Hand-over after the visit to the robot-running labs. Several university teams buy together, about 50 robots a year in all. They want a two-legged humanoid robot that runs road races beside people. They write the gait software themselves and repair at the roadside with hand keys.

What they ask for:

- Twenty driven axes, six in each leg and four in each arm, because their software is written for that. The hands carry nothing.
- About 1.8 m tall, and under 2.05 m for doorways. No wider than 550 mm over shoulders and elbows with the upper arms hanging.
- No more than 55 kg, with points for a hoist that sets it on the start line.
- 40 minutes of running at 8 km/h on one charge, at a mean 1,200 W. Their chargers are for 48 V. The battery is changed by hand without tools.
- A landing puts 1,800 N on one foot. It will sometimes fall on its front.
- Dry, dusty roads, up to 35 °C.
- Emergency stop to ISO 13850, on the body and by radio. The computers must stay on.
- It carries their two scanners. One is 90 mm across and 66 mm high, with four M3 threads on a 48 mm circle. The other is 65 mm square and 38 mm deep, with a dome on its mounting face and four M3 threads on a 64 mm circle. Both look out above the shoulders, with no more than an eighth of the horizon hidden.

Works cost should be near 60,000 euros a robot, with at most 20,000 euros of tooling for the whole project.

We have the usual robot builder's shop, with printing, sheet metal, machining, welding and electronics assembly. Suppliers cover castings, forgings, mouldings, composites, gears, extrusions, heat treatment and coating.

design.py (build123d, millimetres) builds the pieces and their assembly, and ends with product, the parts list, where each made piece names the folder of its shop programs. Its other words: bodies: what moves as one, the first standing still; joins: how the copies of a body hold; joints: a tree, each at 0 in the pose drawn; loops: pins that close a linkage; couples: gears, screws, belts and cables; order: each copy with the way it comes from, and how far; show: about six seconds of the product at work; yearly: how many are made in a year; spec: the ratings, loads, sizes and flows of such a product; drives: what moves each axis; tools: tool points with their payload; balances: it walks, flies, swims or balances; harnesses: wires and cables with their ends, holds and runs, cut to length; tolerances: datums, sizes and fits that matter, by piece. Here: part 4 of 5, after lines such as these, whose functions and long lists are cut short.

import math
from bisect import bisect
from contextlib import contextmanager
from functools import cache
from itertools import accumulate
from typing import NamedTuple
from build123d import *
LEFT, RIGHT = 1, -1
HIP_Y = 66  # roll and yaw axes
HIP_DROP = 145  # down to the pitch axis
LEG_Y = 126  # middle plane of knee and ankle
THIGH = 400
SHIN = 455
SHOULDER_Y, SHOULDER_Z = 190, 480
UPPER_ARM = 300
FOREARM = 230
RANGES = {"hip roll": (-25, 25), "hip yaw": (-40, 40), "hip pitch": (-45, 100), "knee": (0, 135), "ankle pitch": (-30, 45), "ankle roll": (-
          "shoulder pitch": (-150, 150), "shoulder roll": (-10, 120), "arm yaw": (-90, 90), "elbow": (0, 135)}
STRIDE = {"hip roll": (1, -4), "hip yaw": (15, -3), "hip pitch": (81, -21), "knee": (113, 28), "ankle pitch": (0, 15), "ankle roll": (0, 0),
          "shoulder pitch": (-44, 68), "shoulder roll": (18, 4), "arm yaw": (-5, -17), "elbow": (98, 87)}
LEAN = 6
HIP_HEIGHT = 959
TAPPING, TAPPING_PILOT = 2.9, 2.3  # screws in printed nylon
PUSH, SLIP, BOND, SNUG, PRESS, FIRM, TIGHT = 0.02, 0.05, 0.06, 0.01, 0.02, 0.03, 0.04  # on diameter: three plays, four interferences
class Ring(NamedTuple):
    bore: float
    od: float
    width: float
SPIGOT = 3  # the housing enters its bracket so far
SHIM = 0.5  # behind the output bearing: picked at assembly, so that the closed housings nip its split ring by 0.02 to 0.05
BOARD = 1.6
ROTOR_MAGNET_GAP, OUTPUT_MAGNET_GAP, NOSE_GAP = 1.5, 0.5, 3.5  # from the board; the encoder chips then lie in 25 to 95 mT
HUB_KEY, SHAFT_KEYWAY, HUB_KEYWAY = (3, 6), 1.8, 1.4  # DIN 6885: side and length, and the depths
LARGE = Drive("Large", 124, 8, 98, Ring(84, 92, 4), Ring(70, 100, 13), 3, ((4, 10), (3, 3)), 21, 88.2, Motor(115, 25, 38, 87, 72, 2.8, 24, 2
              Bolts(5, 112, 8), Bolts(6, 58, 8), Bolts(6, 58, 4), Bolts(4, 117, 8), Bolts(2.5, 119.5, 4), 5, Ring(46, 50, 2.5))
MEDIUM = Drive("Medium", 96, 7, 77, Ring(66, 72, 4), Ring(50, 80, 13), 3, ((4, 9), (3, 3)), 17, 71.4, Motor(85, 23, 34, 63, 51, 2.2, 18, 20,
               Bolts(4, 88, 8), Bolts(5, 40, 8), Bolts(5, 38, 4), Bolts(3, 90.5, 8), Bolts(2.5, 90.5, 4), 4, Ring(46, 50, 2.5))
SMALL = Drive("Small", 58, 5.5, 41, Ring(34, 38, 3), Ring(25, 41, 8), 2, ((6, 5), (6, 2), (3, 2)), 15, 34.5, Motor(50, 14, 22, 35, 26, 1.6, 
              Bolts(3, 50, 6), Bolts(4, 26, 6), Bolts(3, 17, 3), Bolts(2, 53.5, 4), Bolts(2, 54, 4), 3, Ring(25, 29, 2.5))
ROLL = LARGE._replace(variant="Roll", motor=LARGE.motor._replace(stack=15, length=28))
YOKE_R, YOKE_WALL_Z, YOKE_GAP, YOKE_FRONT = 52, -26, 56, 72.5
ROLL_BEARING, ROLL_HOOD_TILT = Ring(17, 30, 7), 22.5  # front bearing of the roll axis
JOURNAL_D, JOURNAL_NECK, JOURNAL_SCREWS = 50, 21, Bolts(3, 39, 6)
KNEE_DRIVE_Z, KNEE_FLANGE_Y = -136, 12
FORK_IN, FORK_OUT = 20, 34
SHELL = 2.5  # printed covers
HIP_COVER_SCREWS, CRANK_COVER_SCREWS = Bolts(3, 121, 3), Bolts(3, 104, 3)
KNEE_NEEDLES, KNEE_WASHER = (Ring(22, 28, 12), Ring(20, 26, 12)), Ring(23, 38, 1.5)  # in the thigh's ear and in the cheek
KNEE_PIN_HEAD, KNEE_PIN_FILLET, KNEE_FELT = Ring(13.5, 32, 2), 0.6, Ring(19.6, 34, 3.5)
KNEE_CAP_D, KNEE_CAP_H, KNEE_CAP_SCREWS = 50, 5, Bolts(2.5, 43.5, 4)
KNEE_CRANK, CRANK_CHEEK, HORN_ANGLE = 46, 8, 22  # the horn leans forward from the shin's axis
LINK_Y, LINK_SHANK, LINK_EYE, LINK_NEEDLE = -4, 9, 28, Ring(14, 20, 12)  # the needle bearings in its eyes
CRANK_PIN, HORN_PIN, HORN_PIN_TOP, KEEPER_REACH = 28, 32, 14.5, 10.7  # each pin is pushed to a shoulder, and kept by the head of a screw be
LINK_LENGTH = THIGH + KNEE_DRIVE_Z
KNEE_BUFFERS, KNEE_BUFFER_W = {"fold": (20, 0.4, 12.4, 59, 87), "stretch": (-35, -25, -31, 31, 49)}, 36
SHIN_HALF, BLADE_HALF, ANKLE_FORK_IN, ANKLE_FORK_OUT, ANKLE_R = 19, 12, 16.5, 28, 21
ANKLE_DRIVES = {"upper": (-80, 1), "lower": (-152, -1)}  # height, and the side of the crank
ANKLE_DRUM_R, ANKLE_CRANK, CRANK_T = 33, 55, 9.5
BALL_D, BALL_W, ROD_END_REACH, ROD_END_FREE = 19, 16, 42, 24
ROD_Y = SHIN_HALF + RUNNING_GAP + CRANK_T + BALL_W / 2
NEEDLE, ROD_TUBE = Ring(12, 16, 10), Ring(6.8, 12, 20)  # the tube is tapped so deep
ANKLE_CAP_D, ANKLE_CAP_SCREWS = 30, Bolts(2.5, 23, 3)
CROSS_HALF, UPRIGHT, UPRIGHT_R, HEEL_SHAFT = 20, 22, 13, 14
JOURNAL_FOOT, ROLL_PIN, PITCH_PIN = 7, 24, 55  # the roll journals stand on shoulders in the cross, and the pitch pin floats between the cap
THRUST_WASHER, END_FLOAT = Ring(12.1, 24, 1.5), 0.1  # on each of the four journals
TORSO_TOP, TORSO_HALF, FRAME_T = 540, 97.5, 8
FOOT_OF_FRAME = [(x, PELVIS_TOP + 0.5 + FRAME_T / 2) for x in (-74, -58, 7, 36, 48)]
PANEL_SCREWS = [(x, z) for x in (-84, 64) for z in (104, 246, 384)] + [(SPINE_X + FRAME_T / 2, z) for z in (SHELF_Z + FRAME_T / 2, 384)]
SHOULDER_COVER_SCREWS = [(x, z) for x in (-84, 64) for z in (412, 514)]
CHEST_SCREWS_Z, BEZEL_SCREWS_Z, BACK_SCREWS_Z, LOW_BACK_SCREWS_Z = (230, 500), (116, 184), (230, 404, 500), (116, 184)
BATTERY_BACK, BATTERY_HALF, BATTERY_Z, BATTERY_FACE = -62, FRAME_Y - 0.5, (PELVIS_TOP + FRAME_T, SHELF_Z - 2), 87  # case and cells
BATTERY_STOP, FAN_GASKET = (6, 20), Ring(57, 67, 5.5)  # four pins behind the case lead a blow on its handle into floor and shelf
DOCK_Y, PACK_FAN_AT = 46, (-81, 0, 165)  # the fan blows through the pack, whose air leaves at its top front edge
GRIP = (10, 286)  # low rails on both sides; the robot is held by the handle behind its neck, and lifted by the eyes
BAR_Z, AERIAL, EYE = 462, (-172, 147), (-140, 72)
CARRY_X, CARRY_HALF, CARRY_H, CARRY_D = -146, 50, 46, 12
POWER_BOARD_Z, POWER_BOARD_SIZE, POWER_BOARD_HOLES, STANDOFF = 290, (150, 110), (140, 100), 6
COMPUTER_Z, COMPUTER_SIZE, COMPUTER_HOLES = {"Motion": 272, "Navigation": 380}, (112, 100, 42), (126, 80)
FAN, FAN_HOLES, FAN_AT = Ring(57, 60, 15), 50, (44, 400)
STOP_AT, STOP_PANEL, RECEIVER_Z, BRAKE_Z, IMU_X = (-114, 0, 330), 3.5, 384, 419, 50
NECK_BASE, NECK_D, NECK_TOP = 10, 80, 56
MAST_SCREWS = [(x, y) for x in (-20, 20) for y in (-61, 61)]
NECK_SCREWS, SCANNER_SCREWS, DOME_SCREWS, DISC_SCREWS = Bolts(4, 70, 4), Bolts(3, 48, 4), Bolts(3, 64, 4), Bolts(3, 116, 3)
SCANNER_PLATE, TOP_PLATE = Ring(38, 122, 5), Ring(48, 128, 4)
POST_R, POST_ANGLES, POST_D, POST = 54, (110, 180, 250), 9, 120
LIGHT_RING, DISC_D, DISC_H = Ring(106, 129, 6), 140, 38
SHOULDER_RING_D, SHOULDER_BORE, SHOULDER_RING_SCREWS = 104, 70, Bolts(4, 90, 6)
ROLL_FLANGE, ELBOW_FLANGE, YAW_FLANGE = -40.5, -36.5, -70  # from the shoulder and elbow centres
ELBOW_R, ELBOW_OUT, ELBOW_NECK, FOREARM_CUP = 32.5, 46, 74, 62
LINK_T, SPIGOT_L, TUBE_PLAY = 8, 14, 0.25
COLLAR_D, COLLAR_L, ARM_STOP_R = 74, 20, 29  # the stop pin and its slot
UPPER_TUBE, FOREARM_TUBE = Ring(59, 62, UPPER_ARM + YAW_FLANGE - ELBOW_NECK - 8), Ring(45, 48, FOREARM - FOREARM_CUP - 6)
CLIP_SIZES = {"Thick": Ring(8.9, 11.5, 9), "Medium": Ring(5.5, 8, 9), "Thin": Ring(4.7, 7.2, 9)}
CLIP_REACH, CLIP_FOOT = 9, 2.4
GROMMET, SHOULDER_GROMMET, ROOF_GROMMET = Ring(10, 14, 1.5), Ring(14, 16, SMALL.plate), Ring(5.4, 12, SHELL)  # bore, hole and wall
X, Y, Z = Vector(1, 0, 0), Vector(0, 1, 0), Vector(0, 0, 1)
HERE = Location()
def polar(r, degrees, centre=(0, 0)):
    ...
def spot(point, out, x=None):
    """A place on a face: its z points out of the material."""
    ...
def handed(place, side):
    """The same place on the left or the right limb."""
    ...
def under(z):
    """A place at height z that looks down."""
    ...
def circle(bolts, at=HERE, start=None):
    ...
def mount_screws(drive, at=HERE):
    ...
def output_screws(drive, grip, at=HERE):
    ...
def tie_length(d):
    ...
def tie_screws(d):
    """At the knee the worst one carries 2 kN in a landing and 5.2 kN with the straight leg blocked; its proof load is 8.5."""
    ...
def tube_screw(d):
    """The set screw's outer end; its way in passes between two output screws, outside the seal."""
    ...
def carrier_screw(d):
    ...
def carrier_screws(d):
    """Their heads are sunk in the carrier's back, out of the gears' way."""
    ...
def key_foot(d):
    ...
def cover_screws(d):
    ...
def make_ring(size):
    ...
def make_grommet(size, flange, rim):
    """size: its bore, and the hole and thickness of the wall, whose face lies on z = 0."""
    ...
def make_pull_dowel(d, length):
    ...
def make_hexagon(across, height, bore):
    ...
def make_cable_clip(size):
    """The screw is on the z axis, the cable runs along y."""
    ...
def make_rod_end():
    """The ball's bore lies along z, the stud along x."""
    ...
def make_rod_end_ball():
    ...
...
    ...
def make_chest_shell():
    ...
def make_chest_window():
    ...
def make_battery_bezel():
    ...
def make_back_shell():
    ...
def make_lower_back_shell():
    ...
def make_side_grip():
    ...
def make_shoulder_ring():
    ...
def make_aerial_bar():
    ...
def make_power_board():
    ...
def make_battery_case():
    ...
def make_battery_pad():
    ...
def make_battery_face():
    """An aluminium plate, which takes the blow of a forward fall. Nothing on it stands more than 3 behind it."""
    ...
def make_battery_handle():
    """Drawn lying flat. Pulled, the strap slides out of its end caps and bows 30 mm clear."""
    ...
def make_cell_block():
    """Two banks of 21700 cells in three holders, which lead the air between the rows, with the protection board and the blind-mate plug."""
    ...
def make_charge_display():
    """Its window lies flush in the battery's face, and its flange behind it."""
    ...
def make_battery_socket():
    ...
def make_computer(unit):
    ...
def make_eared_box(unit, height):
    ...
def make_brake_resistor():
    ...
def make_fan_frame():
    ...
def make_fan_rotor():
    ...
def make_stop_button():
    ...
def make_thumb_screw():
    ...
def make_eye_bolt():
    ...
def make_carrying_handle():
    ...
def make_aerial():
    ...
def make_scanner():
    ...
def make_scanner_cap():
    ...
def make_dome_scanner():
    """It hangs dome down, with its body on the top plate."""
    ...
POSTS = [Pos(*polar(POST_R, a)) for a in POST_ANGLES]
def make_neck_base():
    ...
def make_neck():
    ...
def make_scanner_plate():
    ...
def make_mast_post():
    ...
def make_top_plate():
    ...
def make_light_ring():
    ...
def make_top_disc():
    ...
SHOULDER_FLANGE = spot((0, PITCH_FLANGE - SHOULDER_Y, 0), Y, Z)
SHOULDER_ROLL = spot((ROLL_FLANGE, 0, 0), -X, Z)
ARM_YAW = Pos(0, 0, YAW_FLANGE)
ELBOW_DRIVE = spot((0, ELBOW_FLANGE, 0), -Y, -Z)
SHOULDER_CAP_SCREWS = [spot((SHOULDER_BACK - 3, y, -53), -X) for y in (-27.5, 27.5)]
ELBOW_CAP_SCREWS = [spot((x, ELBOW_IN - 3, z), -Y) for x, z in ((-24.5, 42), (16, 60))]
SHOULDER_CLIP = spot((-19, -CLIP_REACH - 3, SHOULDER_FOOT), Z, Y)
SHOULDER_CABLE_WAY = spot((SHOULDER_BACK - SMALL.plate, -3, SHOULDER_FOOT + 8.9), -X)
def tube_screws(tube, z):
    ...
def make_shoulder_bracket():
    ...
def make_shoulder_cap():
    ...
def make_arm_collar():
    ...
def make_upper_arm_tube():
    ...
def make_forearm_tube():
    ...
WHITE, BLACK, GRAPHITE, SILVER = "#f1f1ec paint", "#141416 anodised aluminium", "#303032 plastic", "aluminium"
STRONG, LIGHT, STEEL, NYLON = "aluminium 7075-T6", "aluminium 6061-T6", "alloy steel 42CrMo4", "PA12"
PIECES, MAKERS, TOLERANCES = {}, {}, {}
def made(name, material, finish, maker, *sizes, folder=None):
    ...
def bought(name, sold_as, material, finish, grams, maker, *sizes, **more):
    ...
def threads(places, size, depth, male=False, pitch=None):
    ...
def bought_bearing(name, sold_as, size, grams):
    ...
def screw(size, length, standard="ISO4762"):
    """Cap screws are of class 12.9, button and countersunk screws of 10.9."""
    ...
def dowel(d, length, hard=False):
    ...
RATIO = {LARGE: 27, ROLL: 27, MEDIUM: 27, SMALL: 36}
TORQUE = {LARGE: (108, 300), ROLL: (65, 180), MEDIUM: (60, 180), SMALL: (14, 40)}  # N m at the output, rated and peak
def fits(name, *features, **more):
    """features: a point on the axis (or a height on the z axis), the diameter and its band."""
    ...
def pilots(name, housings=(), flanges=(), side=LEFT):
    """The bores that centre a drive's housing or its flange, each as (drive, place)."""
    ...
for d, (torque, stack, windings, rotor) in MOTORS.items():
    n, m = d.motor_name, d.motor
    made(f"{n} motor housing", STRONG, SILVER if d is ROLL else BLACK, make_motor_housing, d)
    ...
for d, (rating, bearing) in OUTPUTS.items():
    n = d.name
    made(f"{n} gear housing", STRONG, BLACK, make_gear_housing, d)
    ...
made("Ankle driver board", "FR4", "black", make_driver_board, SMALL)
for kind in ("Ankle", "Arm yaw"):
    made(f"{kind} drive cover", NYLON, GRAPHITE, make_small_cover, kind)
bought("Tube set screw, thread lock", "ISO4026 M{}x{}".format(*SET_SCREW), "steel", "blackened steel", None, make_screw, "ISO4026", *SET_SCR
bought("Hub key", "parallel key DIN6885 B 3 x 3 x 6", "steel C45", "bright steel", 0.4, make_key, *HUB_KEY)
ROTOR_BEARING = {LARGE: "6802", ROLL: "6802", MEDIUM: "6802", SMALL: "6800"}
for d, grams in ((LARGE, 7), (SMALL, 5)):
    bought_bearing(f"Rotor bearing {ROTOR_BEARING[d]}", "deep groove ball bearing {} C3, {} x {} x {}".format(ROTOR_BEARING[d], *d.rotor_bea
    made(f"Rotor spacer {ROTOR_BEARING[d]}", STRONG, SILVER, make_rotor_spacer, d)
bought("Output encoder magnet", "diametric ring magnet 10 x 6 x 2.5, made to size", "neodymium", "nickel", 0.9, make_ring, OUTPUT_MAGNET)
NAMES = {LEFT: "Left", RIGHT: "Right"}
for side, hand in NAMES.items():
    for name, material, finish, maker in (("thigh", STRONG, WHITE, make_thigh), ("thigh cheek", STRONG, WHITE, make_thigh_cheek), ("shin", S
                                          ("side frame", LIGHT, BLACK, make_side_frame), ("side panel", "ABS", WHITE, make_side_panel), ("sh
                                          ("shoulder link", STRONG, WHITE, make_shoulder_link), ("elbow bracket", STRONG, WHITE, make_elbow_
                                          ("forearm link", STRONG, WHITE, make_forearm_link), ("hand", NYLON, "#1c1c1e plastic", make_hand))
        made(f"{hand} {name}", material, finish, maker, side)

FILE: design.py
for material, finish, makers in (
        (STRONG, BLACK, (make_pelvis_rear, make_pelvis_top, make_pelvis_front, make_roll_journal, make_roll_yoke, make_pitch_bracket, make_ankle_crank, make_toe_upright, make_heel_upright, make_foot_plate, make_arm_collar)),
        ("case-hardening steel 16MnCr5", "ground steel", (make_knee_pin,)),
        (STEEL, "blackened steel", (make_knee_link, make_ankle_cross, make_heel_shaft)),  # from bar quenched and tempered to 900 MPa yield
        (LIGHT, BLACK, (make_knee_cap, make_ankle_cap, make_shoulder_ring, make_aerial_bar, make_neck_base, make_neck, make_scanner_plate, make_mast_post, make_top_plate)),
        (LIGHT, SILVER, (make_torso_floor, make_torso_shelf, make_torso_deck, make_electronics_tray)),
        (STRONG, WHITE, (make_shoulder_bracket,)),
        (LIGHT, WHITE, (make_upper_arm_tube, make_forearm_tube, make_battery_face)),
        (NYLON, WHITE, (make_hip_cover, make_crank_cover, make_chest_shell, make_battery_bezel, make_back_shell, make_lower_back_shell, make_shoulder_cap, make_battery_case)),
        (NYLON, "#1c1c1e plastic", (make_top_disc,)),
        (NYLON, "#c9d0dc paint", (make_side_grip,)),
        ("rubber NBR", "black rubber", (make_ankle_buffer,)),
        ("PC", "#7b8080 plastic", (make_chest_window,)),
        ("acrylic", "#5a64e6 plastic", (make_light_ring,)),
        ("FR4", "green", (make_power_board,))):
    for maker in makers:
        made(maker.__name__[5:].replace("_", " ").capitalize(), material, finish, maker)
for name in ANKLE_DRIVES:
    made(f"{name.capitalize()} ankle rod", STRONG, BLACK, make_ankle_rod, name)
pilots("Pelvis rear", [(LARGE, hip * ROLL_DRIVE) for hip in HIPS])
pilots("Roll yoke", [(MEDIUM, YAW_DRIVE)], [(LARGE, ROLL_DRIVE)])
pilots("Pitch bracket", [(LARGE, PITCH_DRIVE)], [(MEDIUM, YAW_DRIVE)])
pilots("Ankle crank", flanges=[(SMALL, HERE)])
pilots("Shoulder ring", [(SMALL, HERE)])
pilots("Shoulder bracket", [(SMALL, SHOULDER_ROLL)], [(SMALL, ARM_YAW)])
pilots("Arm collar", [(SMALL, HERE)])
fits("Knee link", *[((0, 0, z), LINK_NEEDLE.od - PRESS, "JS6") for z in (0, -LINK_LENGTH)])
fits("Knee pin", *[(way * (FORK_IN + 5), needle.bore, "h5") for way, needle in zip((1, -1), KNEE_NEEDLES)], ra=0.4)
fits("Roll yoke", ((YOKE_FRONT - 3, 0, 0), ROLL_BEARING.od - PRESS, "JS7"))
fits("Roll journal", (YOKE_FRONT - 3 - JOURNAL.position.X, ROLL_BEARING.bore - SNUG, "h6"))
for name, end in (("Toe upright", 1), ("Heel upright", -1)):
    fits(name, ((end * (CROSS_HALF + 5), 0, 0), NEEDLE.od - TIGHT, "H7"))
for side, hand in NAMES.items():
    for name, face, needle in zip(("thigh", "thigh cheek"), sunk(KNEE_FACES, 6), KNEE_NEEDLES):
        fits(f"{hand} {name}", (handed(face, side).position, needle.od - TIGHT, "H7"))
    fits(f"{hand} shin", *[(face.position, NEEDLE.od - TIGHT, "H7") for face in sunk(ANKLE_FACES, 6)])
    pilots(f"{hand} thigh", [(LARGE, KNEE_SEAT)], [(LARGE, HIP_FLANGE)], side)
    pilots(f"{hand} knee crank", flanges=[(LARGE, HERE)])
    pilots(f"{hand} shin", [(SMALL, place) for place in ANKLE_SEATS.values()], side=side)
    pilots(f"{hand} shoulder link", flanges=[(SMALL, SHOULDER_FLANGE), (SMALL, SHOULDER_ROLL)], side=side)
    pilots(f"{hand} elbow bracket", [(SMALL, ELBOW_DRIVE)], side=side)
    pilots(f"{hand} forearm link", flanges=[(SMALL, ELBOW_DRIVE)], side=side)

ROD_END = "high-misalignment rod end M8, male, bore 8, tilts 30 degrees, 10 kN"
bought("Rod end", ROD_END, "steel", "blackened steel", 22, make_rod_end, threads=threads([spot((ROD_END_REACH, 0, 0), X)], 8, 25, male=True))
bought("Rod end ball", ROD_END, "bearing steel", "chrome", 18, make_rod_end_ball)
bought("Jam nut", "ISO4035 M8", "steel", "blackened steel", None, make_hexagon, 13, 4, 8)
bought_bearing("Roll bearing", "BEARING 6903", ROLL_BEARING, 18)
for name, code, size, grams in (("Needle bearing", "HK1210", NEEDLE, 4.6), ("Outer knee bearing", "HK2212", KNEE_NEEDLES[0], 15), ("Inner knee bearing", "HK2012", KNEE_NEEDLES[1], 14),
                                ("Link bearing", "HN1412, full complement", LINK_NEEDLE, 12)):
    bought(name, "drawn cup needle bearing {}, {} x {} x {}".format(code, *size), "bearing steel", "bright steel", grams, make_ring, size._replace(bore=size.bore + 0.03))
for name, length in (("Crank pin", CRANK_PIN), ("Horn pin", HORN_PIN)):
    bought(name, f"hardened pull dowel {LINK_NEEDLE.bore} h6 x {length}, 60 HRC, ground", "bearing steel 100Cr6", "ground steel", None, make_pull_dowel, LINK_NEEDLE.bore, length)
bought("Knee thrust washer", "plain bearing thrust washer 23 x 38 x 1.5, PTFE-lined, made to size", "bronze", "bronze", 8, make_ring, KNEE_WASHER)
bought("Knee felt ring", "oiled felt ring 20 x 34 x 3.5", "felt", "grey felt", 0.8, make_ring, KNEE_FELT)
for name, size in CLIP_SIZES.items():
    bought(f"{name} cable clip", f"P-clip {size.bore} mm, nylon, M3", "PA6", "black plastic", 0.6, make_cable_clip, size)
bought("Knee grommet", "low rubber grommet for a 14 mm hole, bore 10, 1.5 mm panel, flanges 1 mm, made to size", "rubber", "black rubber", 0.6, make_grommet, GROMMET, 1, 2)
bought("Roof grommet", "slit rubber grommet for a 12 mm hole and a 5 mm cable, 2.5 mm panel", "rubber EPDM", "black rubber", 0.7, make_grommet, ROOF_GROMMET, 1.5, 1)
bought("Shoulder grommet", "slit rubber grommet for a 16 mm hole, 16 x 14, 5.5 mm panel, made to size", "rubber", "black rubber", 0.5, make_grommet, SHOULDER_GROMMET, 0.8, 0.85)
for name, (_, face, back, start, end) in KNEE_BUFFERS.items():
    bought(f"Knee {name} buffer", f"polyurethane strip {end - start} x {abs(back - face):.0f}, 90 Shore A, cut to {KNEE_BUFFER_W}", "polyurethane rubber", "grey rubber", None, make_knee_buffer, name)
bought("Thrust washer", "plain bearing thrust washer 12 x 24 x 1.5, PTFE-lined", "bronze", "bronze", 3.8, make_ring, THRUST_WASHER)
bought("Battery pad", "self-adhesive foam strip 10 x 3, faced with PTFE film, cut to 120", "foam", "black rubber", 0.8, make_battery_pad)
bought("Shoe sole", "running shoe sole unit, size 48, foam with rubber tread", "foam", "#f4f4f0 plastic", 170, make_sole)
bought("Fan gasket", "self-adhesive foam gasket for a 60 mm fan, {} x {} x {}".format(*FAN_GASKET), "foam", "black rubber", 0.4, make_ring, FAN_GASKET)
bought("Battery cells", "lithium-ion battery pack 13S3P 48 V 17 Ah, 90 A peak, with thermistor, 50 A fuse and protection board with switch input and precharge",
       "steel and plastic", "#2f6f8f plastic", 3100, make_cell_block)
bought("Charge display", "battery gauge panel with latching on/off button, 48 V", "plastic", "black plastic", 12, make_charge_display, threads=threads(sunk(GAUGE_SCREWS, 3), 3, 3))
bought("Battery socket", "blind-mate battery connector 60 A, flanged, with floating contacts and a bridged pilot pair that mates last", "PBT", "black plastic", 25, make_battery_socket)
bought("Battery handle", "spring strap handle 152 mm, with end caps", "PVC on spring steel", "#1c1c1e plastic", 45, make_battery_handle, threads=threads(HANDLE_FEET, 4, 7))
bought("Carrying handle", "bow handle 12 mm, 100 mm centres, M5, 1000 N", "aluminium", BLACK, 50, make_carrying_handle, threads=threads(CARRY_FEET, 5, 12))
bought("Brake resistor", "aluminium-clad wirewound brake resistor 2.2 ohm, rated 150 W on a plate, 1000 J a pulse, with leads", "aluminium", SILVER, 100, make_brake_resistor)
bought("Battery knob", "knurled thumb screw DIN464 M4 x 16, head 16 x 9.5, with a nylon locking patch", "stainless steel 303", "stainless steel", 9, make_thumb_screw, threads=threads([HERE], 4, 16, male=True))
bought("Board spacer", "aluminium spacer 3.2 x 6 x 6", "aluminium", SILVER, 0.3, make_ring, Ring(3.2, 6, STANDOFF))
bought("Motion computer", "embedded computer with four CAN FD ports and three digital inputs, 12 V 20 W", "aluminium", "dark grey paint", 450, make_computer, "Motion computer")
bought("Navigation computer", "embedded GPU computer with satellite receiver, 12 V 30 W", "aluminium", "dark grey paint", 600, make_computer, "Navigation computer")
bought("Inertial unit", "inertial measurement unit, USB, 5 V 0.5 W", "aluminium", "#d9701a paint", 35, make_eared_box, "Inertial unit", 18)
bought("Stop receiver", "radio emergency stop receiver with two safety relays, 12 V 0.5 W", "ABS", "grey plastic", 25, make_eared_box, "Stop receiver", 16)
bought("Fan frame", "axial fan 60 x 60 x 15, 12 V, 28 m3/h", "pbt, glass-filled", "black plastic", 24.4, make_fan_frame)
bought("Fan rotor", "axial fan 60 x 60 x 15, 12 V, 28 m3/h", "pbt, glass-filled", "dark grey plastic", 16.8, make_fan_rotor)
STOP = "latching mushroom stop switch, 16 mm hole, 2 NC, solder tags"
bought("Emergency stop button", STOP, "pa6", "red plastic", 16, make_stop_button, threads=threads([HERE], 16, 11, male=True, pitch=1))
bought("Emergency stop nut", STOP, "pa6", "grey plastic", 1.5, make_ring, Ring(16, 20, -4), threads=threads([HERE], 16, 4, pitch=1))
bought("Lifting eye", "eye bolt DIN580 M8, 140 kg", "forged steel C15E", "blackened steel", 47, make_eye_bolt, threads=threads([HERE], 8, 13, male=True))
bought("Satellite aerial", "helical GNSS antenna, M8 stud mount", "ASA", "#1c1c1e plastic", 40, make_aerial, threads=threads([HERE], 8, 11, male=True))
SCANNER = "spinning 3D lidar, 64 channels, 12 V 14 W"
bought("Lidar", SCANNER, "aluminium", "#0c0c0e plastic", 330, make_scanner, threads=threads(circle(SCANNER_SCREWS, under(0)), 3, 7))
bought("Lidar cap", SCANNER, "aluminium", SILVER, 120, make_scanner_cap)
bought("Dome lidar", "360 degree dome lidar, 12 V 6.5 W", "aluminium", "#1d4560 plastic", 265, make_dome_scanner, threads=threads(circle(DOME_SCREWS, under(0)), 3, 7))


# ---------------------------------------------------------------- Assembly, in the order of fitting

PLACES, BODIES, JOINS, JOINTS, LOOPS, COUPLES, DRIVES, BENCHES, BOARDS, COVERS = {}, {"torso": []}, [], [], [], [], [], [[]], {}, {}
ROBOT = Pos(0, 0, HIP_HEIGHT) * Rot(0, 0, -90) * Rot(0, LEAN, 0)


def point(place, *xyz):
    return [round(v, 4) for v in (place * Pos(*(xyz or (0, 0, 0)))).position]


def way(place, direction=Z):
    return [round(v, 7) for v in (place * Pos(Vector(direction))).position - place.position]


def approach(place, moves):
    """A step's way in: one straight move or several, given from the seat outward."""
    if len(moves) > 1:
        return {"path": [way(place, move) for move in moves]}
    return {"from": way(place, moves[0].normalized()), "travel": moves[0].length} if moves else {}


def copy_of(piece, link, place):
    PLACES.setdefault(piece, []).append(place)
    BODIES.setdefault(link, []).append(name := f"{piece}-{len(PLACES[piece])}")
    return name


def put(piece, link, place, *moves, **joins):
    name = copy_of(piece, link, place)
    BENCHES[-1].append({"put": [name], **approach(place, moves)})
    JOINS.extend([name, other, how] for how, other in joins.items())
    return name


def along_with(piece, link, place, **joins):
    BENCHES[-1][-1]["put"].append(name := copy_of(piece, link, place))
    JOINS.extend([name, other, how] for how, other in joins.items())
    return name


def fasten(piece, link, frame, places, **joins):
    """Screws or pins that go in side by side."""
    put(piece, link, frame * places[0], Z * (MAKERS[piece][1][-1] + 2), **joins)
    for place in places[1:]:
        along_with(piece, link, frame * place, **joins)


def fit_bearing(name, place, move, outer, inner, how="press"):
    """Each ring: its link, and the copy that it is joined to, if that is there yet."""
    rings = put(f"{name} outer ring", outer[0], place, move), along_with(f"{name} inner ring", inner[0], place)
    JOINS.extend([ring, on, how] for ring, (_, on) in zip(rings, (outer, inner)) if on)
    return rings[1]


def fit_clip(name, size, link, place):
    CLIPS[name] = put(f"{size} cable clip", link, place, Z * 10), place
    fasten(screw(3, 6, "ISO7380"), link, place, [Pos(0, 0, CLIP_FOOT)])


@contextmanager
def built_aside(name, place, *moves):
    BENCHES.append([])
    yield
    steps = BENCHES.pop()
    BENCHES[-1].extend([{"group": name, "steps": steps}, {"put": [f"@{name}"], **approach(place, moves)}])


def hinge(name, on, moves, place, axis, **more):
    JOINTS.append({"name": name, "type": "hinge", "on": on, "moves": moves, "at": point(place), "axis": way(place, axis), **more})


def swung(place, axis, degrees):
    return place * Location((0, 0, 0), tuple(axis), degrees)


def robot_axis(side, name, on, moves, place, axis):
    """One of the twenty axes; gives the frame of the link that it moves."""
    angle = STRIDE[name][side == RIGHT]
    hinge(f"{NAMES[side].lower()} {name}", on, moves, place, axis, range=[limit - angle for limit in RANGES[name]])
    return swung(place, axis, angle)


def fit_cover(d, joint, case, kind):
    back = BOARDS[joint][1]
    if d is SMALL:
        COVERS[joint] = put(f"{kind} drive cover", case, back, Z * 25)
    else:
        with built_aside(f"{joint} cover", back, Z * 25):
            COVERS[joint] = put(f"{kind} drive cover", case, back)
            sink = put(f"{kind} heat sink", case, back, Z * -30, glue=COVERS[joint])
            put(f"{kind} thermal pad", case, back, Z * -20, glue=sink)
    fasten(screw(d.cover.size, 8), case, back, cover_screws(d))

def fit_drive(d, joint, case, out, at, turned_to, *moves, speed, drives=None, board=None, cover=None):
    """Builds a drive and bolts it to its bracket. case and out are the links of its housing and its flange; board and cover name other kinds than its size's."""
    n, motor, spin, size = d.name, d.motor_name, f"{joint} rotor", ROTOR_BEARING[d]
    with built_aside(f"{joint} drive", at, *moves):
        housing = put(f"{n} gear housing", case, at)
        put(f"{n} output seal", case, at * Pos(0, 0, d.front + SPIGOT - d.seal.width), Z * 10, press=housing)
        fit_bearing(f"{n} output bearing", at * Pos(0, 0, d.bearing_z), Z * -40, (case, None), (out, None))  # ring gear and carrier clamp its rings
        flange = put(f"{n} output flange", out, turned_to, Z * 30)
        put(f"{n} planet carrier", out, turned_to, Z * -35, press=flange)
        fasten(screw(d.carrier.size, carrier_screw(d)), out, turned_to, carrier_screws(d))
        put(dowel(d.dowel, 2 * d.dowel), out, turned_to * Pos(d.output.circle / 2, 0, -d.dowel - 1), Z * 10, press=flange)
        put(f"{n} bearing shim", case, at * Pos(0, 0, d.bearing_z - SHIM), Z * -25)
        put(f"{n} ring gear", case, at, Z * -25)
        train = put(f"{n} gear train", out, turned_to, Z * -25)
        with built_aside(f"{joint} motor", at, Z * -20):
            shell = put(f"{motor} motor housing", case, at)
            races = [fit_bearing(f"Rotor bearing {size}", at * Pos(0, 0, d.rotor_bearing_z + k * d.rotor_bearing.width), Z * 35, (case, shell), (spin, None), "glue") for k in range(2)]
            sun = put(f"{motor} sun shaft", spin, at, Z * 45)
            JOINS.extend([sun, race, "press"] for race in races)
            put(f"Rotor spacer {size}", spin, at * under(d.rotor_bearing_z), Z * 25)
            if d is not SMALL:  # the small hub's fit alone holds three times its motor's peak
                put("Hub key", spin, at * Pos(key_foot(d), 0, d.hub_z + 3.9 - HUB_KEY[1]), Z * -15, glue=sun)
            with built_aside(f"{joint} hub", at, Z * -45):
                hub = put(f"{motor} rotor hub", spin, at, press=sun)
                rotor = put(f"{motor} motor rotor", spin, at, Z * 35, glue=hub)
                put(f"{n} rotor encoder magnet", spin, at * Pos(0, 0, d.board_z + ROTOR_MAGNET_GAP), Z * -5, glue=hub)
        fasten(screw(d.ties.size, tie_length(d)), case, at, tie_screws(d))
        with built_aside(f"{joint} encoder tube", at, Z * -95):  # the magnet is bonded flush with the tube's end, on a flat plate
            tube = put(f"{motor} encoder tube", out, at)
            put("Output encoder magnet", out, at * Pos(0, 0, d.board_z + OUTPUT_MAGNET_GAP), Z * -12, glue=tube)
        put("Tube set screw, thread lock", out, turned_to * tube_screw(d), Z * (d.od / 2))
        with built_aside(f"{joint} stator", at, Z * -50):  # its leads are soldered in the open; the board then clocks it on the housing's lugs
            put(f"{motor} motor stator", case, at, glue=shell)
            windings, back = along_with(f"{motor} motor windings", case, at), at * under(d.board_z)
            BOARDS[joint] = put(f"{board or n} driver board", case, back, Z * 10, solder=windings), back
        if d is not ROLL:
            fit_cover(d, joint, case, cover or n)
    fasten(screw(d.mount.size, 2 * d.mount.size + 2), case, at, mount_screws(d))
    driven = next(j for j in JOINTS if j["name"] == joint)
    JOINTS.append({"name": spin, "type": "hinge", "on": case, "moves": spin, "at": point(at), "axis": driven["axis"]})
    COUPLES.append({"follows": spin, "drive": joint, "ratio": RATIO[d] * (1 if driven["on"] == case else -1), "between": [sun, train], "unit": True})
    DRIVES.append({"joint": joint, "by": [windings, rotor], "rated": TORQUE[d][0], "peak": TORQUE[d][1], "speed": round(math.degrees(speed)), "brake": False, **(drives or {})})


FRAMES, CLIPS = {}, {}


def fit_yoke(side):
    s, centre = NAMES[side].lower(), ROBOT * Pos(0, side * HIP_Y)
    yoke = FRAMES[f"{s} yoke"] = robot_axis(side, "hip roll", "torso", f"{s} yoke", centre, X * side)
    hip = FRAMES[f"{s} hip"] = robot_axis(side, "hip yaw", f"{s} yoke", f"{s} hip", yoke, Z * side)
    fit_drive(ROLL, f"{s} hip roll", "torso", f"{s} yoke", centre * ROLL_SEATS[side], yoke * ROLL_DRIVE, Z * -40, speed=15)
    fit_clip(f"{s} pelvis", "Thick", "torso", ROBOT * handed(PELVIS_CLIP, side))
    with built_aside(f"{s} yoke", yoke, X * 160):
        holder = put("Roll yoke", f"{s} yoke", yoke)
        fit_bearing("Roll bearing", yoke * spot((YOKE_FRONT - ROLL_BEARING.width, 0, 0), X), Z * 15, (f"{s} yoke", holder), ("torso", None))
        fasten(dowel(8, 20), f"{s} yoke", yoke, sunk(YAW_STOPS, 15), press=holder)
        fit_clip(f"{s} yoke", "Thick", f"{s} yoke", yoke * handed(YOKE_CLIP, side))
    fasten(screw(6, 20), f"{s} yoke", yoke, output_screws(LARGE, 8, ROLL_DRIVE))
    yaw = handed(YAW_DRIVE, side)
    fit_drive(MEDIUM, f"{s} hip yaw", f"{s} yoke", f"{s} hip", yoke * yaw, hip * yaw, Z * -160, speed=15)


def fit_pelvis():
    rear = put("Pelvis rear", "torso", ROBOT)
    fasten(dowel(5, 12), "torso", ROBOT, sunk(REAR_DOWELS, 7), press=rear)
    for side in BOTH:
        fit_yoke(side)
    with built_aside("pelvis bridge", ROBOT, X * 180):
        front = put("Pelvis front", "torso", ROBOT)
        fasten(dowel(5, 12), "torso", ROBOT, sunk(FRONT_DOWELS, 6), press=front)
        put("Pelvis top", "torso", ROBOT, Z * 20)
        fasten(screw(6, 30), "torso", ROBOT, FRONT_SCREWS)
    fasten(screw(6, 20), "torso", ROBOT, REAR_SCREWS)
    for side, hip in zip(BOTH, HIPS):
        fit_cover(ROLL, f"{NAMES[side].lower()} hip roll", "torso", ROLL.name)
        put("Roll journal", "torso", ROBOT * hip * JOURNAL, Z * 30)
        fasten(screw(3, 12), "torso", ROBOT * hip * JOURNAL, circle(JOURNAL_SCREWS, Pos(0, 0, 3)))


def fit_foot(side, shin):
    s = NAMES[side].lower()
    cross = robot_axis(side, "ankle pitch", f"{s} shin", f"{s} ankle cross", shin * Pos(0, 0, -SHIN), Y)
    foot = FRAMES[f"{s} foot"] = robot_axis(side, "ankle roll", f"{s} ankle cross", f"{s} foot", cross, X * side)
    for face in ANKLE_FACES:  # drawn cups are set to depth by a shouldered mandrel
        put("Needle bearing", f"{s} shin", shin * face * Pos(0, 0, -NEEDLE.width - 1), Z * 50, press=f"{NAMES[side]} shin-1")
    put("Ankle buffer", f"{s} shin", shin * Pos(0, 0, -SHIN), X * 30, glue=f"{NAMES[side]} shin-1")
    with built_aside(f"{s} foot", shin, Z * -120):
        block = put("Ankle cross", f"{s} ankle cross", cross)
        for end in (1, -1):
            put(dowel(NEEDLE.bore, ROLL_PIN), f"{s} ankle cross", cross * spot((JOURNAL_FOOT * end, 0, 0), X * end), Z * 30, press=block)
        for name, end in (("Toe upright", 1), ("Heel upright", -1)):
            put("Thrust washer", f"{s} ankle cross", cross * spot((CROSS_SIZE[0] * end, 0, 0), X * end), Z * 20)
            with built_aside(f"{s} {name.lower()}", foot, X * 30 * end):
                upright = put(name, f"{s} foot", foot)
                put("Needle bearing", f"{s} foot", foot * spot(((CROSS_HALF + 1) * end, 0, 0), X * end), Z * -15, press=upright)
                if end < 0:
                    put("Heel shaft", f"{s} foot", foot * spot((-ANKLE_CRANK, 0, 0), Y), Z * 60, press=upright)
        plate = put("Foot plate", f"{s} foot", foot, Z * -30)
        fasten(screw(5, 20, "ISO10642"), f"{s} foot", foot, FOOT_SCREW_PLACES)
        put("Shoe sole", f"{s} foot", foot, Z * -40, glue=plate)
    for end in (1, -1):
        put("Thrust washer", f"{s} ankle cross", cross * spot((0, CROSS_SIZE[1] * end, 0), Y * end), X * 60)
    put(dowel(NEEDLE.bore, PITCH_PIN), f"{s} ankle cross", cross * spot((0, -PITCH_PIN / 2, 0), Y), Z * 100)
    for face in ANKLE_FACES:
        put("Ankle cap", f"{s} shin", shin * face, Z * 40)
        fasten(screw(2.5, 8, "ISO7380"), f"{s} shin", shin * face, circle(ANKLE_CAP_SCREWS, Pos(0, 0, 2)))
    return foot


def fit_lower_leg(side, shin):
    s, pitch = NAMES[side].lower(), STRIDE["ankle pitch"][side == RIGHT]
    put(f"{NAMES[side]} shin", f"{s} shin", shin)
    foot = fit_foot(side, shin)
    for name, (z, out) in ANKLE_DRIVES.items():
        link = f"{s} {name} ankle crank"
        at = shin * handed(ANKLE_SEATS[name], side)
        crank = at * Rot(0, 0, pitch * out * side)
        hinge(link, f"{s} shin", link, shin * Pos(0, 0, z), Y)
        axis, other = ("pitch", "roll") if name == "upper" else ("roll", "pitch")
        lever = 2 if name == "upper" else 2 * ROD_Y / ANKLE_CRANK  # both drives work on each axis, and pitch and roll share their torque; each is listed under one
        fit_drive(SMALL, link, f"{s} shin", link, at, crank, Z * -90, speed=13 if name == "upper" else 8, board="Ankle", cover="Ankle",
                  drives={"joint": f"{s} ankle {axis}", "with": f"{s} ankle {other}", "rated": int(lever * TORQUE[SMALL][0]), "peak": int(lever * TORQUE[SMALL][1])})
        put("Ankle crank", link, crank, Z * 50)
        fasten(screw(4, 8), link, crank, output_screws(SMALL, 2.5))
    for name, (z, out) in ANKLE_DRIVES.items():
        link, rod, outward = f"{s} {name} ankle crank", f"{s} {name} ankle rod", Y * (out * side)
        x, lift = polar(ANKLE_CRANK, 180 - pitch)
        top, low = (shin * spot(Vector(x, 0, height + lift) + outward * ROD_Y, outward, Z * end) for height, end in ((z, -1), (-SHIN, 1)))
        with built_aside(rod, top, Z * 50):
            put(f"{name.capitalize()} ankle rod", rod, low * spot((ROD_END_FREE, 0, 0), X))
            for end, holder in ((top, link), (low, f"{s} foot")):
                with built_aside(f"{rod} end at {holder}", end, X * -25):
                    put("Rod end", rod, end)
                    along_with("Rod end ball", holder, end)
                    put("Jam nut", rod, end * spot((ROD_END_FREE - 4, 0, 0), X, Y), Z * 30)
        fasten(screw(8, 25, "ISO7380"), link, top, [Pos(0, 0, BALL_W / 2)])
        fasten(screw(8, 25, "ISO7380"), f"{s} foot", low, [Pos(0, 0, BALL_W / 2)])
        JOINTS.append({"name": rod, "type": "ball", "on": link, "moves": rod, "at": point(top), "axis": way(top, X)})
        LOOPS.append({"between": [rod, f"{s} foot"], "type": "ball", "at": point(low), "axis": way(low)})


def fit_link_pin(piece, length, link, eye):
    put(piece, link, eye * Pos(0, 0, -length), Z * 50)
    fasten(screw(5, 8, "ISO7380"), link, eye, [KEEPER])


def fit_leg(side):
    s, hand = NAMES[side].lower(), NAMES[side]
    hip, link = FRAMES[f"{s} hip"], f"{s} thigh"
    bracket = hip * Rot(0, 0, 90 - 90 * side)
    put("Pitch bracket", f"{s} hip", bracket, Z * -200)
    fasten(screw(5, 25), f"{s} hip", bracket, output_screws(MEDIUM, 15, YAW_DRIVE))
    thigh = FRAMES[link] = robot_axis(side, "hip pitch", f"{s} hip", link, hip * Pos(0, side * (LEG_Y - HIP_Y), -HIP_DROP), -Y)
    shin = FRAMES[f"{s} shin"] = robot_axis(side, "knee", link, f"{s} shin", thigh * Pos(0, 0, -THIGH), Y)
    on = lambda place: thigh * handed(place, side)
    fit_drive(LARGE, f"{s} hip pitch", f"{s} hip", link, bracket * PITCH_DRIVE, on(HIP_FLANGE), Z * -31, X * 200, speed=15)
    bend = HORN_ANGLE + STRIDE["knee"][side == RIGHT]
    crank = on(swung(Pos(0, 0, KNEE_DRIVE_Z), Y, bend) * spot((0, KNEE_FLANGE_Y, 0), -Y, Z))
    x, z = polar(KNEE_CRANK, 90 - bend)
    rod = thigh * Pos(x, side * LINK_Y, KNEE_DRIVE_Z + z)
    hinge(f"{s} knee crank", link, f"{s} knee crank", thigh * Pos(0, 0, KNEE_DRIVE_Z), Y)
    hinge(f"{s} knee link", f"{s} knee crank", f"{s} knee link", rod, Y)
    LOOPS.append({"between": [f"{s} knee link", f"{s} shin"], "at": point(rod, 0, 0, -LINK_LENGTH), "axis": way(rod, Y)})
    with built_aside(f"{s} leg", thigh, Y * (250 * side)):
        frame = put(f"{hand} thigh", link, thigh)
        ear, inner_face = map(on, KNEE_FACES)
        put("Outer knee bearing", link, ear * Pos(0, 0, -KNEE_WASHER.width - KNEE_NEEDLES[0].width), Z * 30, press=frame)
        put("Knee thrust washer", link, ear * Pos(0, 0, -KNEE_WASHER.width), Z * 10, glue=frame)
        put("Knee thrust washer", link, ear * Pos(0, 0, SHIN_HALF - FORK_OUT), Z * -10, glue=frame)
        for end in KNEE_BUFFERS:
            put(f"Knee {end} buffer", link, thigh * Pos(0, 0, -THIGH), Y * (-45 * side), glue=frame)
        fasten(dowel(4, 12, hard=True), link, HERE, [on(p) for p in sunk(CHEEK_PINS, 5)], press=frame)
        fit_drive(LARGE, f"{s} knee crank", link, f"{s} knee crank", on(KNEE_SEAT), crank, Z * -70, speed=15, drives={"joint": f"{s} knee"})
        put(f"{hand} knee crank", f"{s} knee crank", crank, Z * 45)
        fasten(screw(6, 16), f"{s} knee crank", crank, output_screws(LARGE, CRANK_HUB - 6))
        with built_aside(f"{s} lower leg", thigh, Z * -30, Y * (-110 * side)):
            fit_lower_leg(side, shin)
            with built_aside(f"{s} knee link", rod, X * 60):
                bar = put("Knee link", f"{s} knee link", rod)
                for drop in (0, -LINK_LENGTH):
                    put("Link bearing", f"{s} knee link", rod * spot((0, -LINK_NEEDLE.width / 2, drop), Y), Z * 15, press=bar)
            fit_link_pin("Horn pin", HORN_PIN, f"{s} shin", shin * handed(HORN_EYE, side))
        put("Knee pin", f"{s} shin", shin * spot((0, 0, 0), Y * side), Z * 90, press=f"{hand} shin-1")
        fit_link_pin("Crank pin", CRANK_PIN, f"{s} knee crank", crank * handed(CRANK_EYE, side))
        with built_aside(f"{s} thigh cheek", thigh, Y * (-70 * side)):
            cheek = put(f"{hand} thigh cheek", link, thigh)
            put("Inner knee bearing", link, inner_face * Pos(0, 0, -KNEE_NEEDLES[1].width - 0.5), Z * 20, press=cheek)
        fasten(screw(4, 16), link, HERE, [on(p) for p in CHEEK_SCREWS])
        put("Knee felt ring", link, inner_face, Z * 20)
        for face in (ear, inner_face):
            cap = put("Knee cap", link, face, Z * 90)
            put("Knee grommet", link, face * Pos(0, 0, KNEE_CAP_H), Z * 90, snap=cap)
            fasten(screw(2.5, 10, "ISO7380"), link, face, circle(KNEE_CAP_SCREWS, Pos(0, 0, KNEE_CAP_H)))
        put("Crank cover", link, on(CRANK_COVER), Z * 40)
        fasten(screw(3, 8, "ISO7380"), link, on(CRANK_COVER), circle(CRANK_COVER_SCREWS, Pos(0, 0, SHELL), 0))
    fasten(screw(6, 20), link, on(HIP_FLANGE), output_screws(LARGE, 8))
    put("Hip cover", link, on(HIP_COVER), Z * 60)
    fasten(screw(3, 8, "ISO7380"), link, on(HIP_COVER), circle(HIP_COVER_SCREWS, Pos(0, 0, SHELL), 0))
    fit_clip(link, "Thick", link, on(THIGH_CLIP))
    fit_clip(f"{s} knee", "Medium", link, on(KNEE_CLIP))


def fit_arm(side):
    s, hand = NAMES[side].lower(), NAMES[side]
    pitch = robot_axis(side, "shoulder pitch", "torso", f"{s} shoulder link", ROBOT * Pos(0, side * SHOULDER_Y, SHOULDER_Z), -Y)
    roll = FRAMES[f"{s} shoulder"] = robot_axis(side, "shoulder roll", f"{s} shoulder link", f"{s} shoulder", pitch, X * side)
    upper = FRAMES[f"{s} upper arm"] = robot_axis(side, "arm yaw", f"{s} shoulder", f"{s} upper arm", roll * ARM_YAW, Z * side)
    elbow = upper * Pos(0, 0, -UPPER_ARM - YAW_FLANGE)
    fore = FRAMES[f"{s} forearm"] = robot_axis(side, "elbow", f"{s} upper arm", f"{s} forearm", elbow, -Y)
    ring, flange = ROBOT * handed(SHOULDER_DRIVE, side), pitch * handed(SHOULDER_FLANGE, side)
    with built_aside(f"{s} shoulder ring", ring, Z * 60):
        put("Shoulder ring", "torso", ring)
        fit_drive(SMALL, f"{s} shoulder pitch", "torso", f"{s} shoulder link", ring, flange, Z * -40, speed=14)
    fasten(screw(4, 20), "torso", ring, circle(SHOULDER_RING_SCREWS, Pos(0, 0, RING_BASE + 13), 0))
    put(f"{hand} shoulder shell", "torso", ROBOT, Y * (110 * side))
    fasten(screw(3, 8, "ISO7380"), "torso", ROBOT, [handed(p, side) for p in side_screws(SHOULDER_COVER_SCREWS)])
    put(f"{hand} shoulder link", f"{s} shoulder link", pitch, Y * (60 * side))
    fasten(screw(4, 8), f"{s} shoulder link", flange, output_screws(SMALL, 2.5))
    with built_aside(f"{s} arm", pitch, X * 5, Y * (150 * side)):
        collar = put("Arm collar", f"{s} upper arm", upper)
        put(dowel(4, 10, hard=True), f"{s} upper arm", upper * Pos(ARM_STOP_R, 0, SMALL.front + 0.1), Z * 12, press=collar)
        fit_drive(SMALL, f"{s} arm yaw", f"{s} upper arm", f"{s} shoulder", upper, roll * ARM_YAW, Z * -30, speed=14, cover="Arm yaw")
        bracket = put("Shoulder bracket", f"{s} shoulder", roll, Z * 20)
        fasten(screw(4, 8), f"{s} shoulder", roll, output_screws(SMALL, 2.5, ARM_YAW))
        fit_clip(f"{s} shoulder", "Thin", f"{s} shoulder", roll * SHOULDER_CLIP)
        fit_drive(SMALL, f"{s} shoulder roll", f"{s} shoulder", f"{s} shoulder link", roll * SHOULDER_ROLL, pitch * SHOULDER_ROLL, Z * -90, speed=14)
        put("Shoulder grommet", f"{s} shoulder", roll * SHOULDER_CABLE_WAY, Z * 15, snap=bracket)
        put("Upper arm tube", f"{s} upper arm", elbow * Pos(0, 0, ELBOW_NECK), Z * -80, glue=collar)
        at, turned_to = (frame * handed(ELBOW_DRIVE, side) for frame in (elbow, fore))
        put(f"{hand} elbow bracket", f"{s} upper arm", elbow, Z * -30)
        for place in tube_screws(UPPER_TUBE, ELBOW_NECK + SPIGOT_L / 2):
            fasten(screw(3, 6, "ISO7380"), f"{s} upper arm", elbow, [place])
        fit_drive(SMALL, f"{s} elbow", f"{s} upper arm", f"{s} forearm", at, turned_to, Z * -90, speed=14)
        put("Shoulder cap", f"{s} shoulder", roll, X * 90)
        fasten(screw(TAPPING, 9.5, "TAPPING"), f"{s} shoulder", roll, SHOULDER_CAP_SCREWS)
        put(f"{hand} elbow cap", f"{s} upper arm", elbow, Y * (90 * side))
        fasten(screw(TAPPING, 9.5, "TAPPING"), f"{s} upper arm", elbow, [handed(p, side) for p in ELBOW_CAP_SCREWS])
        put(f"{hand} forearm link", f"{s} forearm", fore, Y * (-90 * side))
        fasten(screw(4, 8), f"{s} forearm", turned_to, output_screws(SMALL, 2.5))
        put("Forearm tube", f"{s} forearm", fore * under(-FOREARM_CUP), Z * 30)
        put(f"{hand} hand", f"{s} forearm", fore * Pos(0, 0, -FOREARM), Z * -30)
        for piece, z in ((screw(3, 6, "ISO7380"), -FOREARM_CUP - SPIGOT_L / 2), (screw(TAPPING, 9.5, "TAPPING"), 6 + SPIGOT_L / 2 - FOREARM)):
            for place in tube_screws(FOREARM_TUBE, z):
                fasten(piece, f"{s} forearm", fore, [place])
    fasten(screw(4, 8), f"{s} shoulder link", pitch, output_screws(SMALL, 2.5, SHOULDER_ROLL))


def fit_torso():
    floor = put("Torso floor", "torso", ROBOT, Z * 30)
    fasten(dowel(*BATTERY_STOP), "torso", ROBOT, sunk(FLOOR_STOPS, FRAME_T - 0.5), press=floor)
    fasten(screw(6, 12), "torso", ROBOT, FLOOR_SCREW_PLACES)
    put("Battery socket", "torso", ROBOT * DOCK, Z * 30)
    fasten(screw(3, 10), "torso", ROBOT, ears(DOCK))
    with built_aside("torso frame", ROBOT, Z * 60):
        put("Left side frame", "torso", ROBOT)
        for piece in ("Torso shelf", "Torso deck", "Electronics tray", "Right side frame"):
            put(piece, "torso", ROBOT, Y * -200)
        for side in BOTH:
            fasten(screw(4, 12), "torso", ROBOT, [handed(p, side) for p in FRAME_SCREW_PLACES[len(FOOT_OF_FRAME):]])
        fasten(dowel(*BATTERY_STOP), "torso", ROBOT, sunk(SHELF_STOPS, FRAME_T - 0.5), press="Torso shelf-1")
    for side in BOTH:
        fasten(screw(4, 12), "torso", ROBOT, [handed(p, side) for p in FRAME_SCREW_PLACES[:len(FOOT_OF_FRAME)]])
        fit_clip(f"{NAMES[side].lower()} torso", "Thin", "torso", ROBOT * handed(ARM_CLIP, side))
        fit_clip(f"{NAMES[side].lower()} waist", "Thick", "torso", ROBOT * handed(LEG_CLIP, side))
    for piece, place in (("Inertial unit", IMU), ("Stop receiver", RECEIVER)):
        put(piece, "torso", ROBOT * place, Z * 140)
        fasten(screw(3, 10), "torso", ROBOT, ears(place))
    put("Brake resistor", "torso", ROBOT * BRAKE, Z * 140)
    fasten(screw(3, 10), "torso", ROBOT * BRAKE, BRAKE_SCREWS)
    for name, place in COMPUTERS.items():
        put(f"{name} computer", "torso", ROBOT * place, Z * 5, Y * 20, Z * 120)
        fasten(screw(3, 10), "torso", ROBOT * place, corners(COMPUTER_HOLES, Pos(0, 0, 3)))
    for place in corners(POWER_BOARD_HOLES, ROBOT * POWER_BOARD * Pos(0, 0, -STANDOFF)):
        put("Board spacer", "torso", place, Z * 160)
    put("Power board", "torso", ROBOT * POWER_BOARD, Z * 160)
    fasten(screw(3, 14), "torso", ROBOT * POWER_BOARD, corners(POWER_BOARD_HOLES, Pos(0, 0, BOARD)))


def fit_mast():
    mast = ROBOT * MAST
    plate = mast * Pos(0, 0, NECK_TOP)
    deck = plate * Pos(0, 0, SCANNER_PLATE.width)
    top = deck * Pos(0, 0, POST + TOP_PLATE.width)
    with built_aside("sensor mast", mast, Z * 40):
        put("Neck", "torso", mast)
        put("Neck base", "torso", mast, Z * -30)
        fasten(screw(4, 12), "torso", mast, circle(NECK_SCREWS, under(5)))
        with built_aside("scanner plate", plate, Z * 20):
            put("Scanner plate", "torso", plate)
            for place in POSTS:
                put("Mast post", "torso", deck * place, Z * 120)
            fasten(screw(4, 12, "ISO7380"), "torso", plate, flipped(POSTS))
        fasten(screw(4, 12, "ISO10642"), "torso", deck, circle(NECK_SCREWS))
        put("Lidar", "torso", deck, Z * 120)
        along_with("Lidar cap", "torso", deck)
        fasten(screw(3, 10), "torso", plate, circle(SCANNER_SCREWS, under(0)))
        with built_aside("top plate", top, Z * 40):
            put("Top plate", "torso", top * Pos(0, 0, -TOP_PLATE.width))
            put("Dome lidar", "torso", top, Z * 30)
            fasten(screw(3, 10), "torso", top, circle(DOME_SCREWS, under(-TOP_PLATE.width)))
        fasten(screw(4, 12, "ISO7380"), "torso", top, POSTS)
        put("Light ring", "torso", top, Z * 50)
        put("Top disc", "torso", top * Pos(0, 0, LIGHT_RING.width), Z * 50)
        fasten(screw(TAPPING, 19, "TAPPING"), "torso", top * Pos(0, 0, -TOP_PLATE.width), flipped(circle(DISC_SCREWS, start=0)))
    for x, y in MAST_SCREWS:
        put(screw(5, 25), "torso", mast * Pos(x, y, 18), Z * 32, Y * y)


def fit_fan(k, place):
    put("Fan frame", "torso", place, Z * 30)
    along_with("Fan rotor", f"fan {k}", place)
    hinge(f"fan {k}", "torso", f"fan {k}", place, Z)
    fasten(screw(TAPPING, 22, "TAPPING"), "torso", place, corners((FAN_HOLES, FAN_HOLES), Pos(0, 0, FAN.width)))


def fit_shells():
    for side, hand in NAMES.items():
        put("Roof grommet", "torso", ROBOT * handed(ROOF_HOLE, side), Z * 10, snap=f"{hand} shoulder shell-1")
    with built_aside("lower back shell", ROBOT, X * -28, Z * 25, X * -40):
        put("Lower back shell", "torso", ROBOT)
        fit_fan(1, ROBOT * PACK_FAN)
    fasten(screw(3, 16), "torso", ROBOT, edge_screws(-1, LOW_BACK_SCREWS_Z))
    with built_aside("back shell", ROBOT, X * -90):
        put("Back shell", "torso", ROBOT)
        for k, fan in enumerate(FANS, 2):
            fit_fan(k, ROBOT * fan)
        put("Emergency stop button", "torso", ROBOT * STOP_BUTTON, Z * 40)
        put("Emergency stop nut", "torso", ROBOT * STOP_BUTTON * Pos(0, 0, -STOP_PANEL), Z * -40)
    fasten(screw(3, 16), "torso", ROBOT, edge_screws(-1, BACK_SCREWS_Z))
    for piece, heights in (("Battery bezel", BEZEL_SCREWS_Z), ("Chest shell", CHEST_SCREWS_Z)):
        put(piece, "torso", ROBOT, X * 30)
        fasten(screw(3, 16), "torso", ROBOT, edge_screws(1, heights))
    put("Chest window", "torso", ROBOT * WINDOW, Z * 30, glue="Chest shell-1")
    bar = ROBOT * Pos(0, 0, BAR_Z)
    with built_aside("aerial bar", bar, Z * 70):
        put("Aerial bar", "torso", bar)
        put("Carrying handle", "torso", bar * Pos(CARRY_X, 0, FRAME_T), Z * 20)
        fasten(screw(5, 16), "torso", bar * Pos(CARRY_X, 0), CARRY_FEET)
    fasten(screw(4, 16), "torso", ROBOT, [handed(p, side) for p in BAR_SCREWS for side in BOTH])
    for side in BOTH:
        put("Lifting eye", "torso", bar * Pos(EYE[0], side * EYE[1], FRAME_T), Z * 70)
        put("Jam nut", "torso", bar * Pos(EYE[0], side * EYE[1]) * under(0), Z * 12)
        put("Satellite aerial", "torso", bar * Pos(AERIAL[0], side * AERIAL[1], FRAME_T), Z * 70)
        put("Side grip", "torso", ROBOT * spot((GRIP[0], side * TORSO_HALF, GRIP[1]), Y * side), Z * 20)
        fasten(screw(4, 14), "torso", ROBOT, [handed(p, side) for p in GRIP_SCREWS])


def fit_battery():
    with built_aside("battery", ROBOT, X * 180):
        case = put("Battery case", "torso", ROBOT)
        for side in BOTH:
            put("Battery pad", "torso", ROBOT * Pos(BATTERY_BACK + 6, side * (BATTERY_HALF - 8), BATTERY_Z[1]), Z * 10, glue=case)  # the shelf squeezes it by a third
        put("Fan gasket", "torso", ROBOT * spot((BATTERY_BACK, *PACK_FAN_AT[1:]), -X), Z * 10, glue=case)  # and the fan's frame this
        put("Battery cells", "torso", ROBOT, X * 170, glue=case)
        with built_aside("battery face", ROBOT, X * 20):
            put("Battery face", "torso", ROBOT)
            put("Battery handle", "torso", ROBOT * HANDLE, Z * 10)
            fasten(screw(4, 8, "ISO7380"), "torso", ROBOT, HANDLE_SCREWS)
            put("Charge display", "torso", ROBOT * GAUGE, Z * -30)
            fasten(screw(3, 6, "ISO7380"), "torso", ROBOT * GAUGE, GAUGE_SCREWS)
        fasten(screw(TAPPING, 13, "TAPPING"), "torso", ROBOT, FACE_SCREWS)
    for side in BOTH:
        put("Battery knob", "torso", ROBOT * handed(KNOB, side), Z * 25)


fit_pelvis()
for side in BOTH:
    fit_leg(side)
fit_torso()
for side in BOTH:
    put(f"{NAMES[side]} side panel", "torso", ROBOT, Y * (40 * side))
    fasten(screw(3, 8, "ISO7380"), "torso", ROBOT, [handed(p, side) for p in side_screws(PANEL_SCREWS)])
    fit_arm(side)
fit_mast()
fit_shells()
fit_battery()


# ---------------------------------------------------------------- Wiring
#
# PACK      battery, 48 V, 25 A in the mean and 90 A peak, fused 50 A inside the pack: battery lead to the power board
#           The latching button on the charge display is the on/off switch: through the gauge lead it has the protection board precharge and close the output.
#           The socket's pilot pair lies in series with it, so the pack's contacts are dead while it is pushed in or pulled.
# +48V_LL, +48V_RL   legs, 10.5 A each in the mean, up to 25 A rms, fused 35 A time-lag, on XT90 plugs (45 A, 90 A peak) and AWG12: hip roll, hip yaw, hip pitch and knee in a chain
#           Knee or hip pitch at rated torque and top speed takes 34 A, both 68 A; the chain bears the pack's whole 90 A for a push-off.
# +48V_LEFT_ANKLE, +48V_RIGHT_ANKLE   from the knee's board, 7.6 A at rated torque and top speed, fused 8 A time-lag: upper and lower ankle drive
# +48V_LA, +48V_RA   arms, which swing empty, 1.2 A each, fused 3 A: shoulder pitch, shoulder roll, arm yaw and elbow in a chain
# +12V_A    converter, 5 A: motion computer, which feeds the inertial unit; +12V_FAN and +12V_STOP, each behind a resettable fuse of 0.75 A
# +12V_B    converter, 5 A: navigation computer, which feeds both lidars and both aerials
# The drives do not give rated torque at top speed all at once: the motion computer keeps the pack under its peak, and each limb's rms current under its fuse.
# There is no buffer battery: the computers start again after a change of pack
# Each motor's phases and thermistor are soldered to the driver board behind it, which also carries its two encoders. The joints have no brakes.
# Each limb's cable carries its own CAN bus on a twisted pair, screened in the legs; the last driver switches its terminator in.
# The stop button and the radio stop lie in series in each of two loops, and each loop holds one of two transistor switches in series: either cuts all drives,
# which come back disabled until the motion computer, which watches both switches, enables them.
# As the bus falls, each driver shorts its motor's phases in pulses, so that the robot sinks on to its buffers and does not drop.
# Braking energy goes back to the pack; above 55 V, short of the protection board's 55.3, a chopper burns it in the brake resistor: 25 A and 1.4 kW at the most,
# 8.3 A rms at 150 W, fused 15 A time-lag. The motion computer watches fuse and resistor, and does not let the robot run without them.

HARNESSES = []
SCREENED, TWISTED = "1x2x0.08 twisted pair screened robot cable", "1x2x0.08 twisted pair robot cable"
LEG_WIRES, ANKLE_WIRES, ARM_WIRES = ("AWG12 silicone", SCREENED, 2.2), ("AWG18 silicone", SCREENED, 2.2), ("AWG22 silicone", TWISTED, 2.2)  # supply, and cable of the bus
YAW_WIRES = ("AWG24 PTFE flex", f"{TWISTED}, PTFE", 1.5)  # in its sleeve it fills two fifths of the encoder tube
LEG_RMS = 25
MICRO_FIT = {"amps": 8.5}  # with terminals for AWG18
TO_TIE = {"supply": 16, "Large": 42, "Medium": 65, "ankle": 54}  # free length from the plug; that of the bus goes by the drive's size


def harness(name, after, start, end, route, wires=(), cable=None, cover=None, late=None):
    """route: free lengths, points and holds. late: the step at which the first plug and hold are closed."""
    via, holds, closed = [], {}, {"after": late} if late else {}
    for stop in route:
        if isinstance(stop, dict):
            holds[label := f"hold {len(holds) + 1}"] = stop if holds else {**stop, **closed}
        via.append(label if isinstance(stop, dict) else stop)
    HARNESSES.append({"name": name, "after": after, "ends": {"from": {**start, **closed}, "to": end}, "holds": holds,
                      "runs": [{"via": ["from", *via, "to"], **({"cover": cover} if cover else {})}],
                      "wires": [[net, f"from.{pin}", f"to.{pin}", *wire] for pin, (net, *wire) in enumerate(wires, 1)],
                      "cables": [{**cable, "from": "from", "to": "to"}] if cable else []})


def clip(name):
    copy, place = CLIPS[name]
    return {"by": copy, "at": point(place, CLIP_REACH, 0, CLIP_SIZES[copy.split()[0]].od / 2), "along": way(place, Y)}


def taped(copy, frame, side, at, along):
    return {"by": "tape", "on": copy, "at": led(frame, side, at)[0], "along": way(frame, along)}

def bus(sizes, amps, supply="+48V", limb=""):
    """The two wires of the supply, and the pair. In the legs each has its own plug, and pin 1 of an XT90 is minus."""
    renamed, apart = lambda net, source: net if net == source else f"{source}>{net}", sizes is LEG_WIRES
    cores = [[renamed(net, net + limb), pin, pin, colour, 0.05] for net, pin, colour in zip(("CANH", "CANL"), "12" if apart else "34", ("yellow", "green"))]
    wires = [(renamed("+48V", supply + limb), f"{sizes[0]} red", amps), ("GND", f"{sizes[0]} black", amps)]
    return wires[::-1] if apart else wires, {"kind": sizes[1], "d": sizes[2], "cores": cores}


def branch_off_bus(*tails):
    """The last harness's pair leaves it at the first and the last hold. Each tail: a socket, and the route from there."""
    loom = HARNESSES[-1]
    for end, hold, (socket, *route) in zip(("from", "to"), (min(loom["holds"]), max(loom["holds"])), tails):
        loom["ends"][label := f"bus {end}"] = socket
        loom["runs"].append({"via": [label, *route, hold]})
        loom["cables"][0][end] = label


def power(number):
    return {"board": "Power board-1", "ref": f"J{number}", "keyed": "label"}
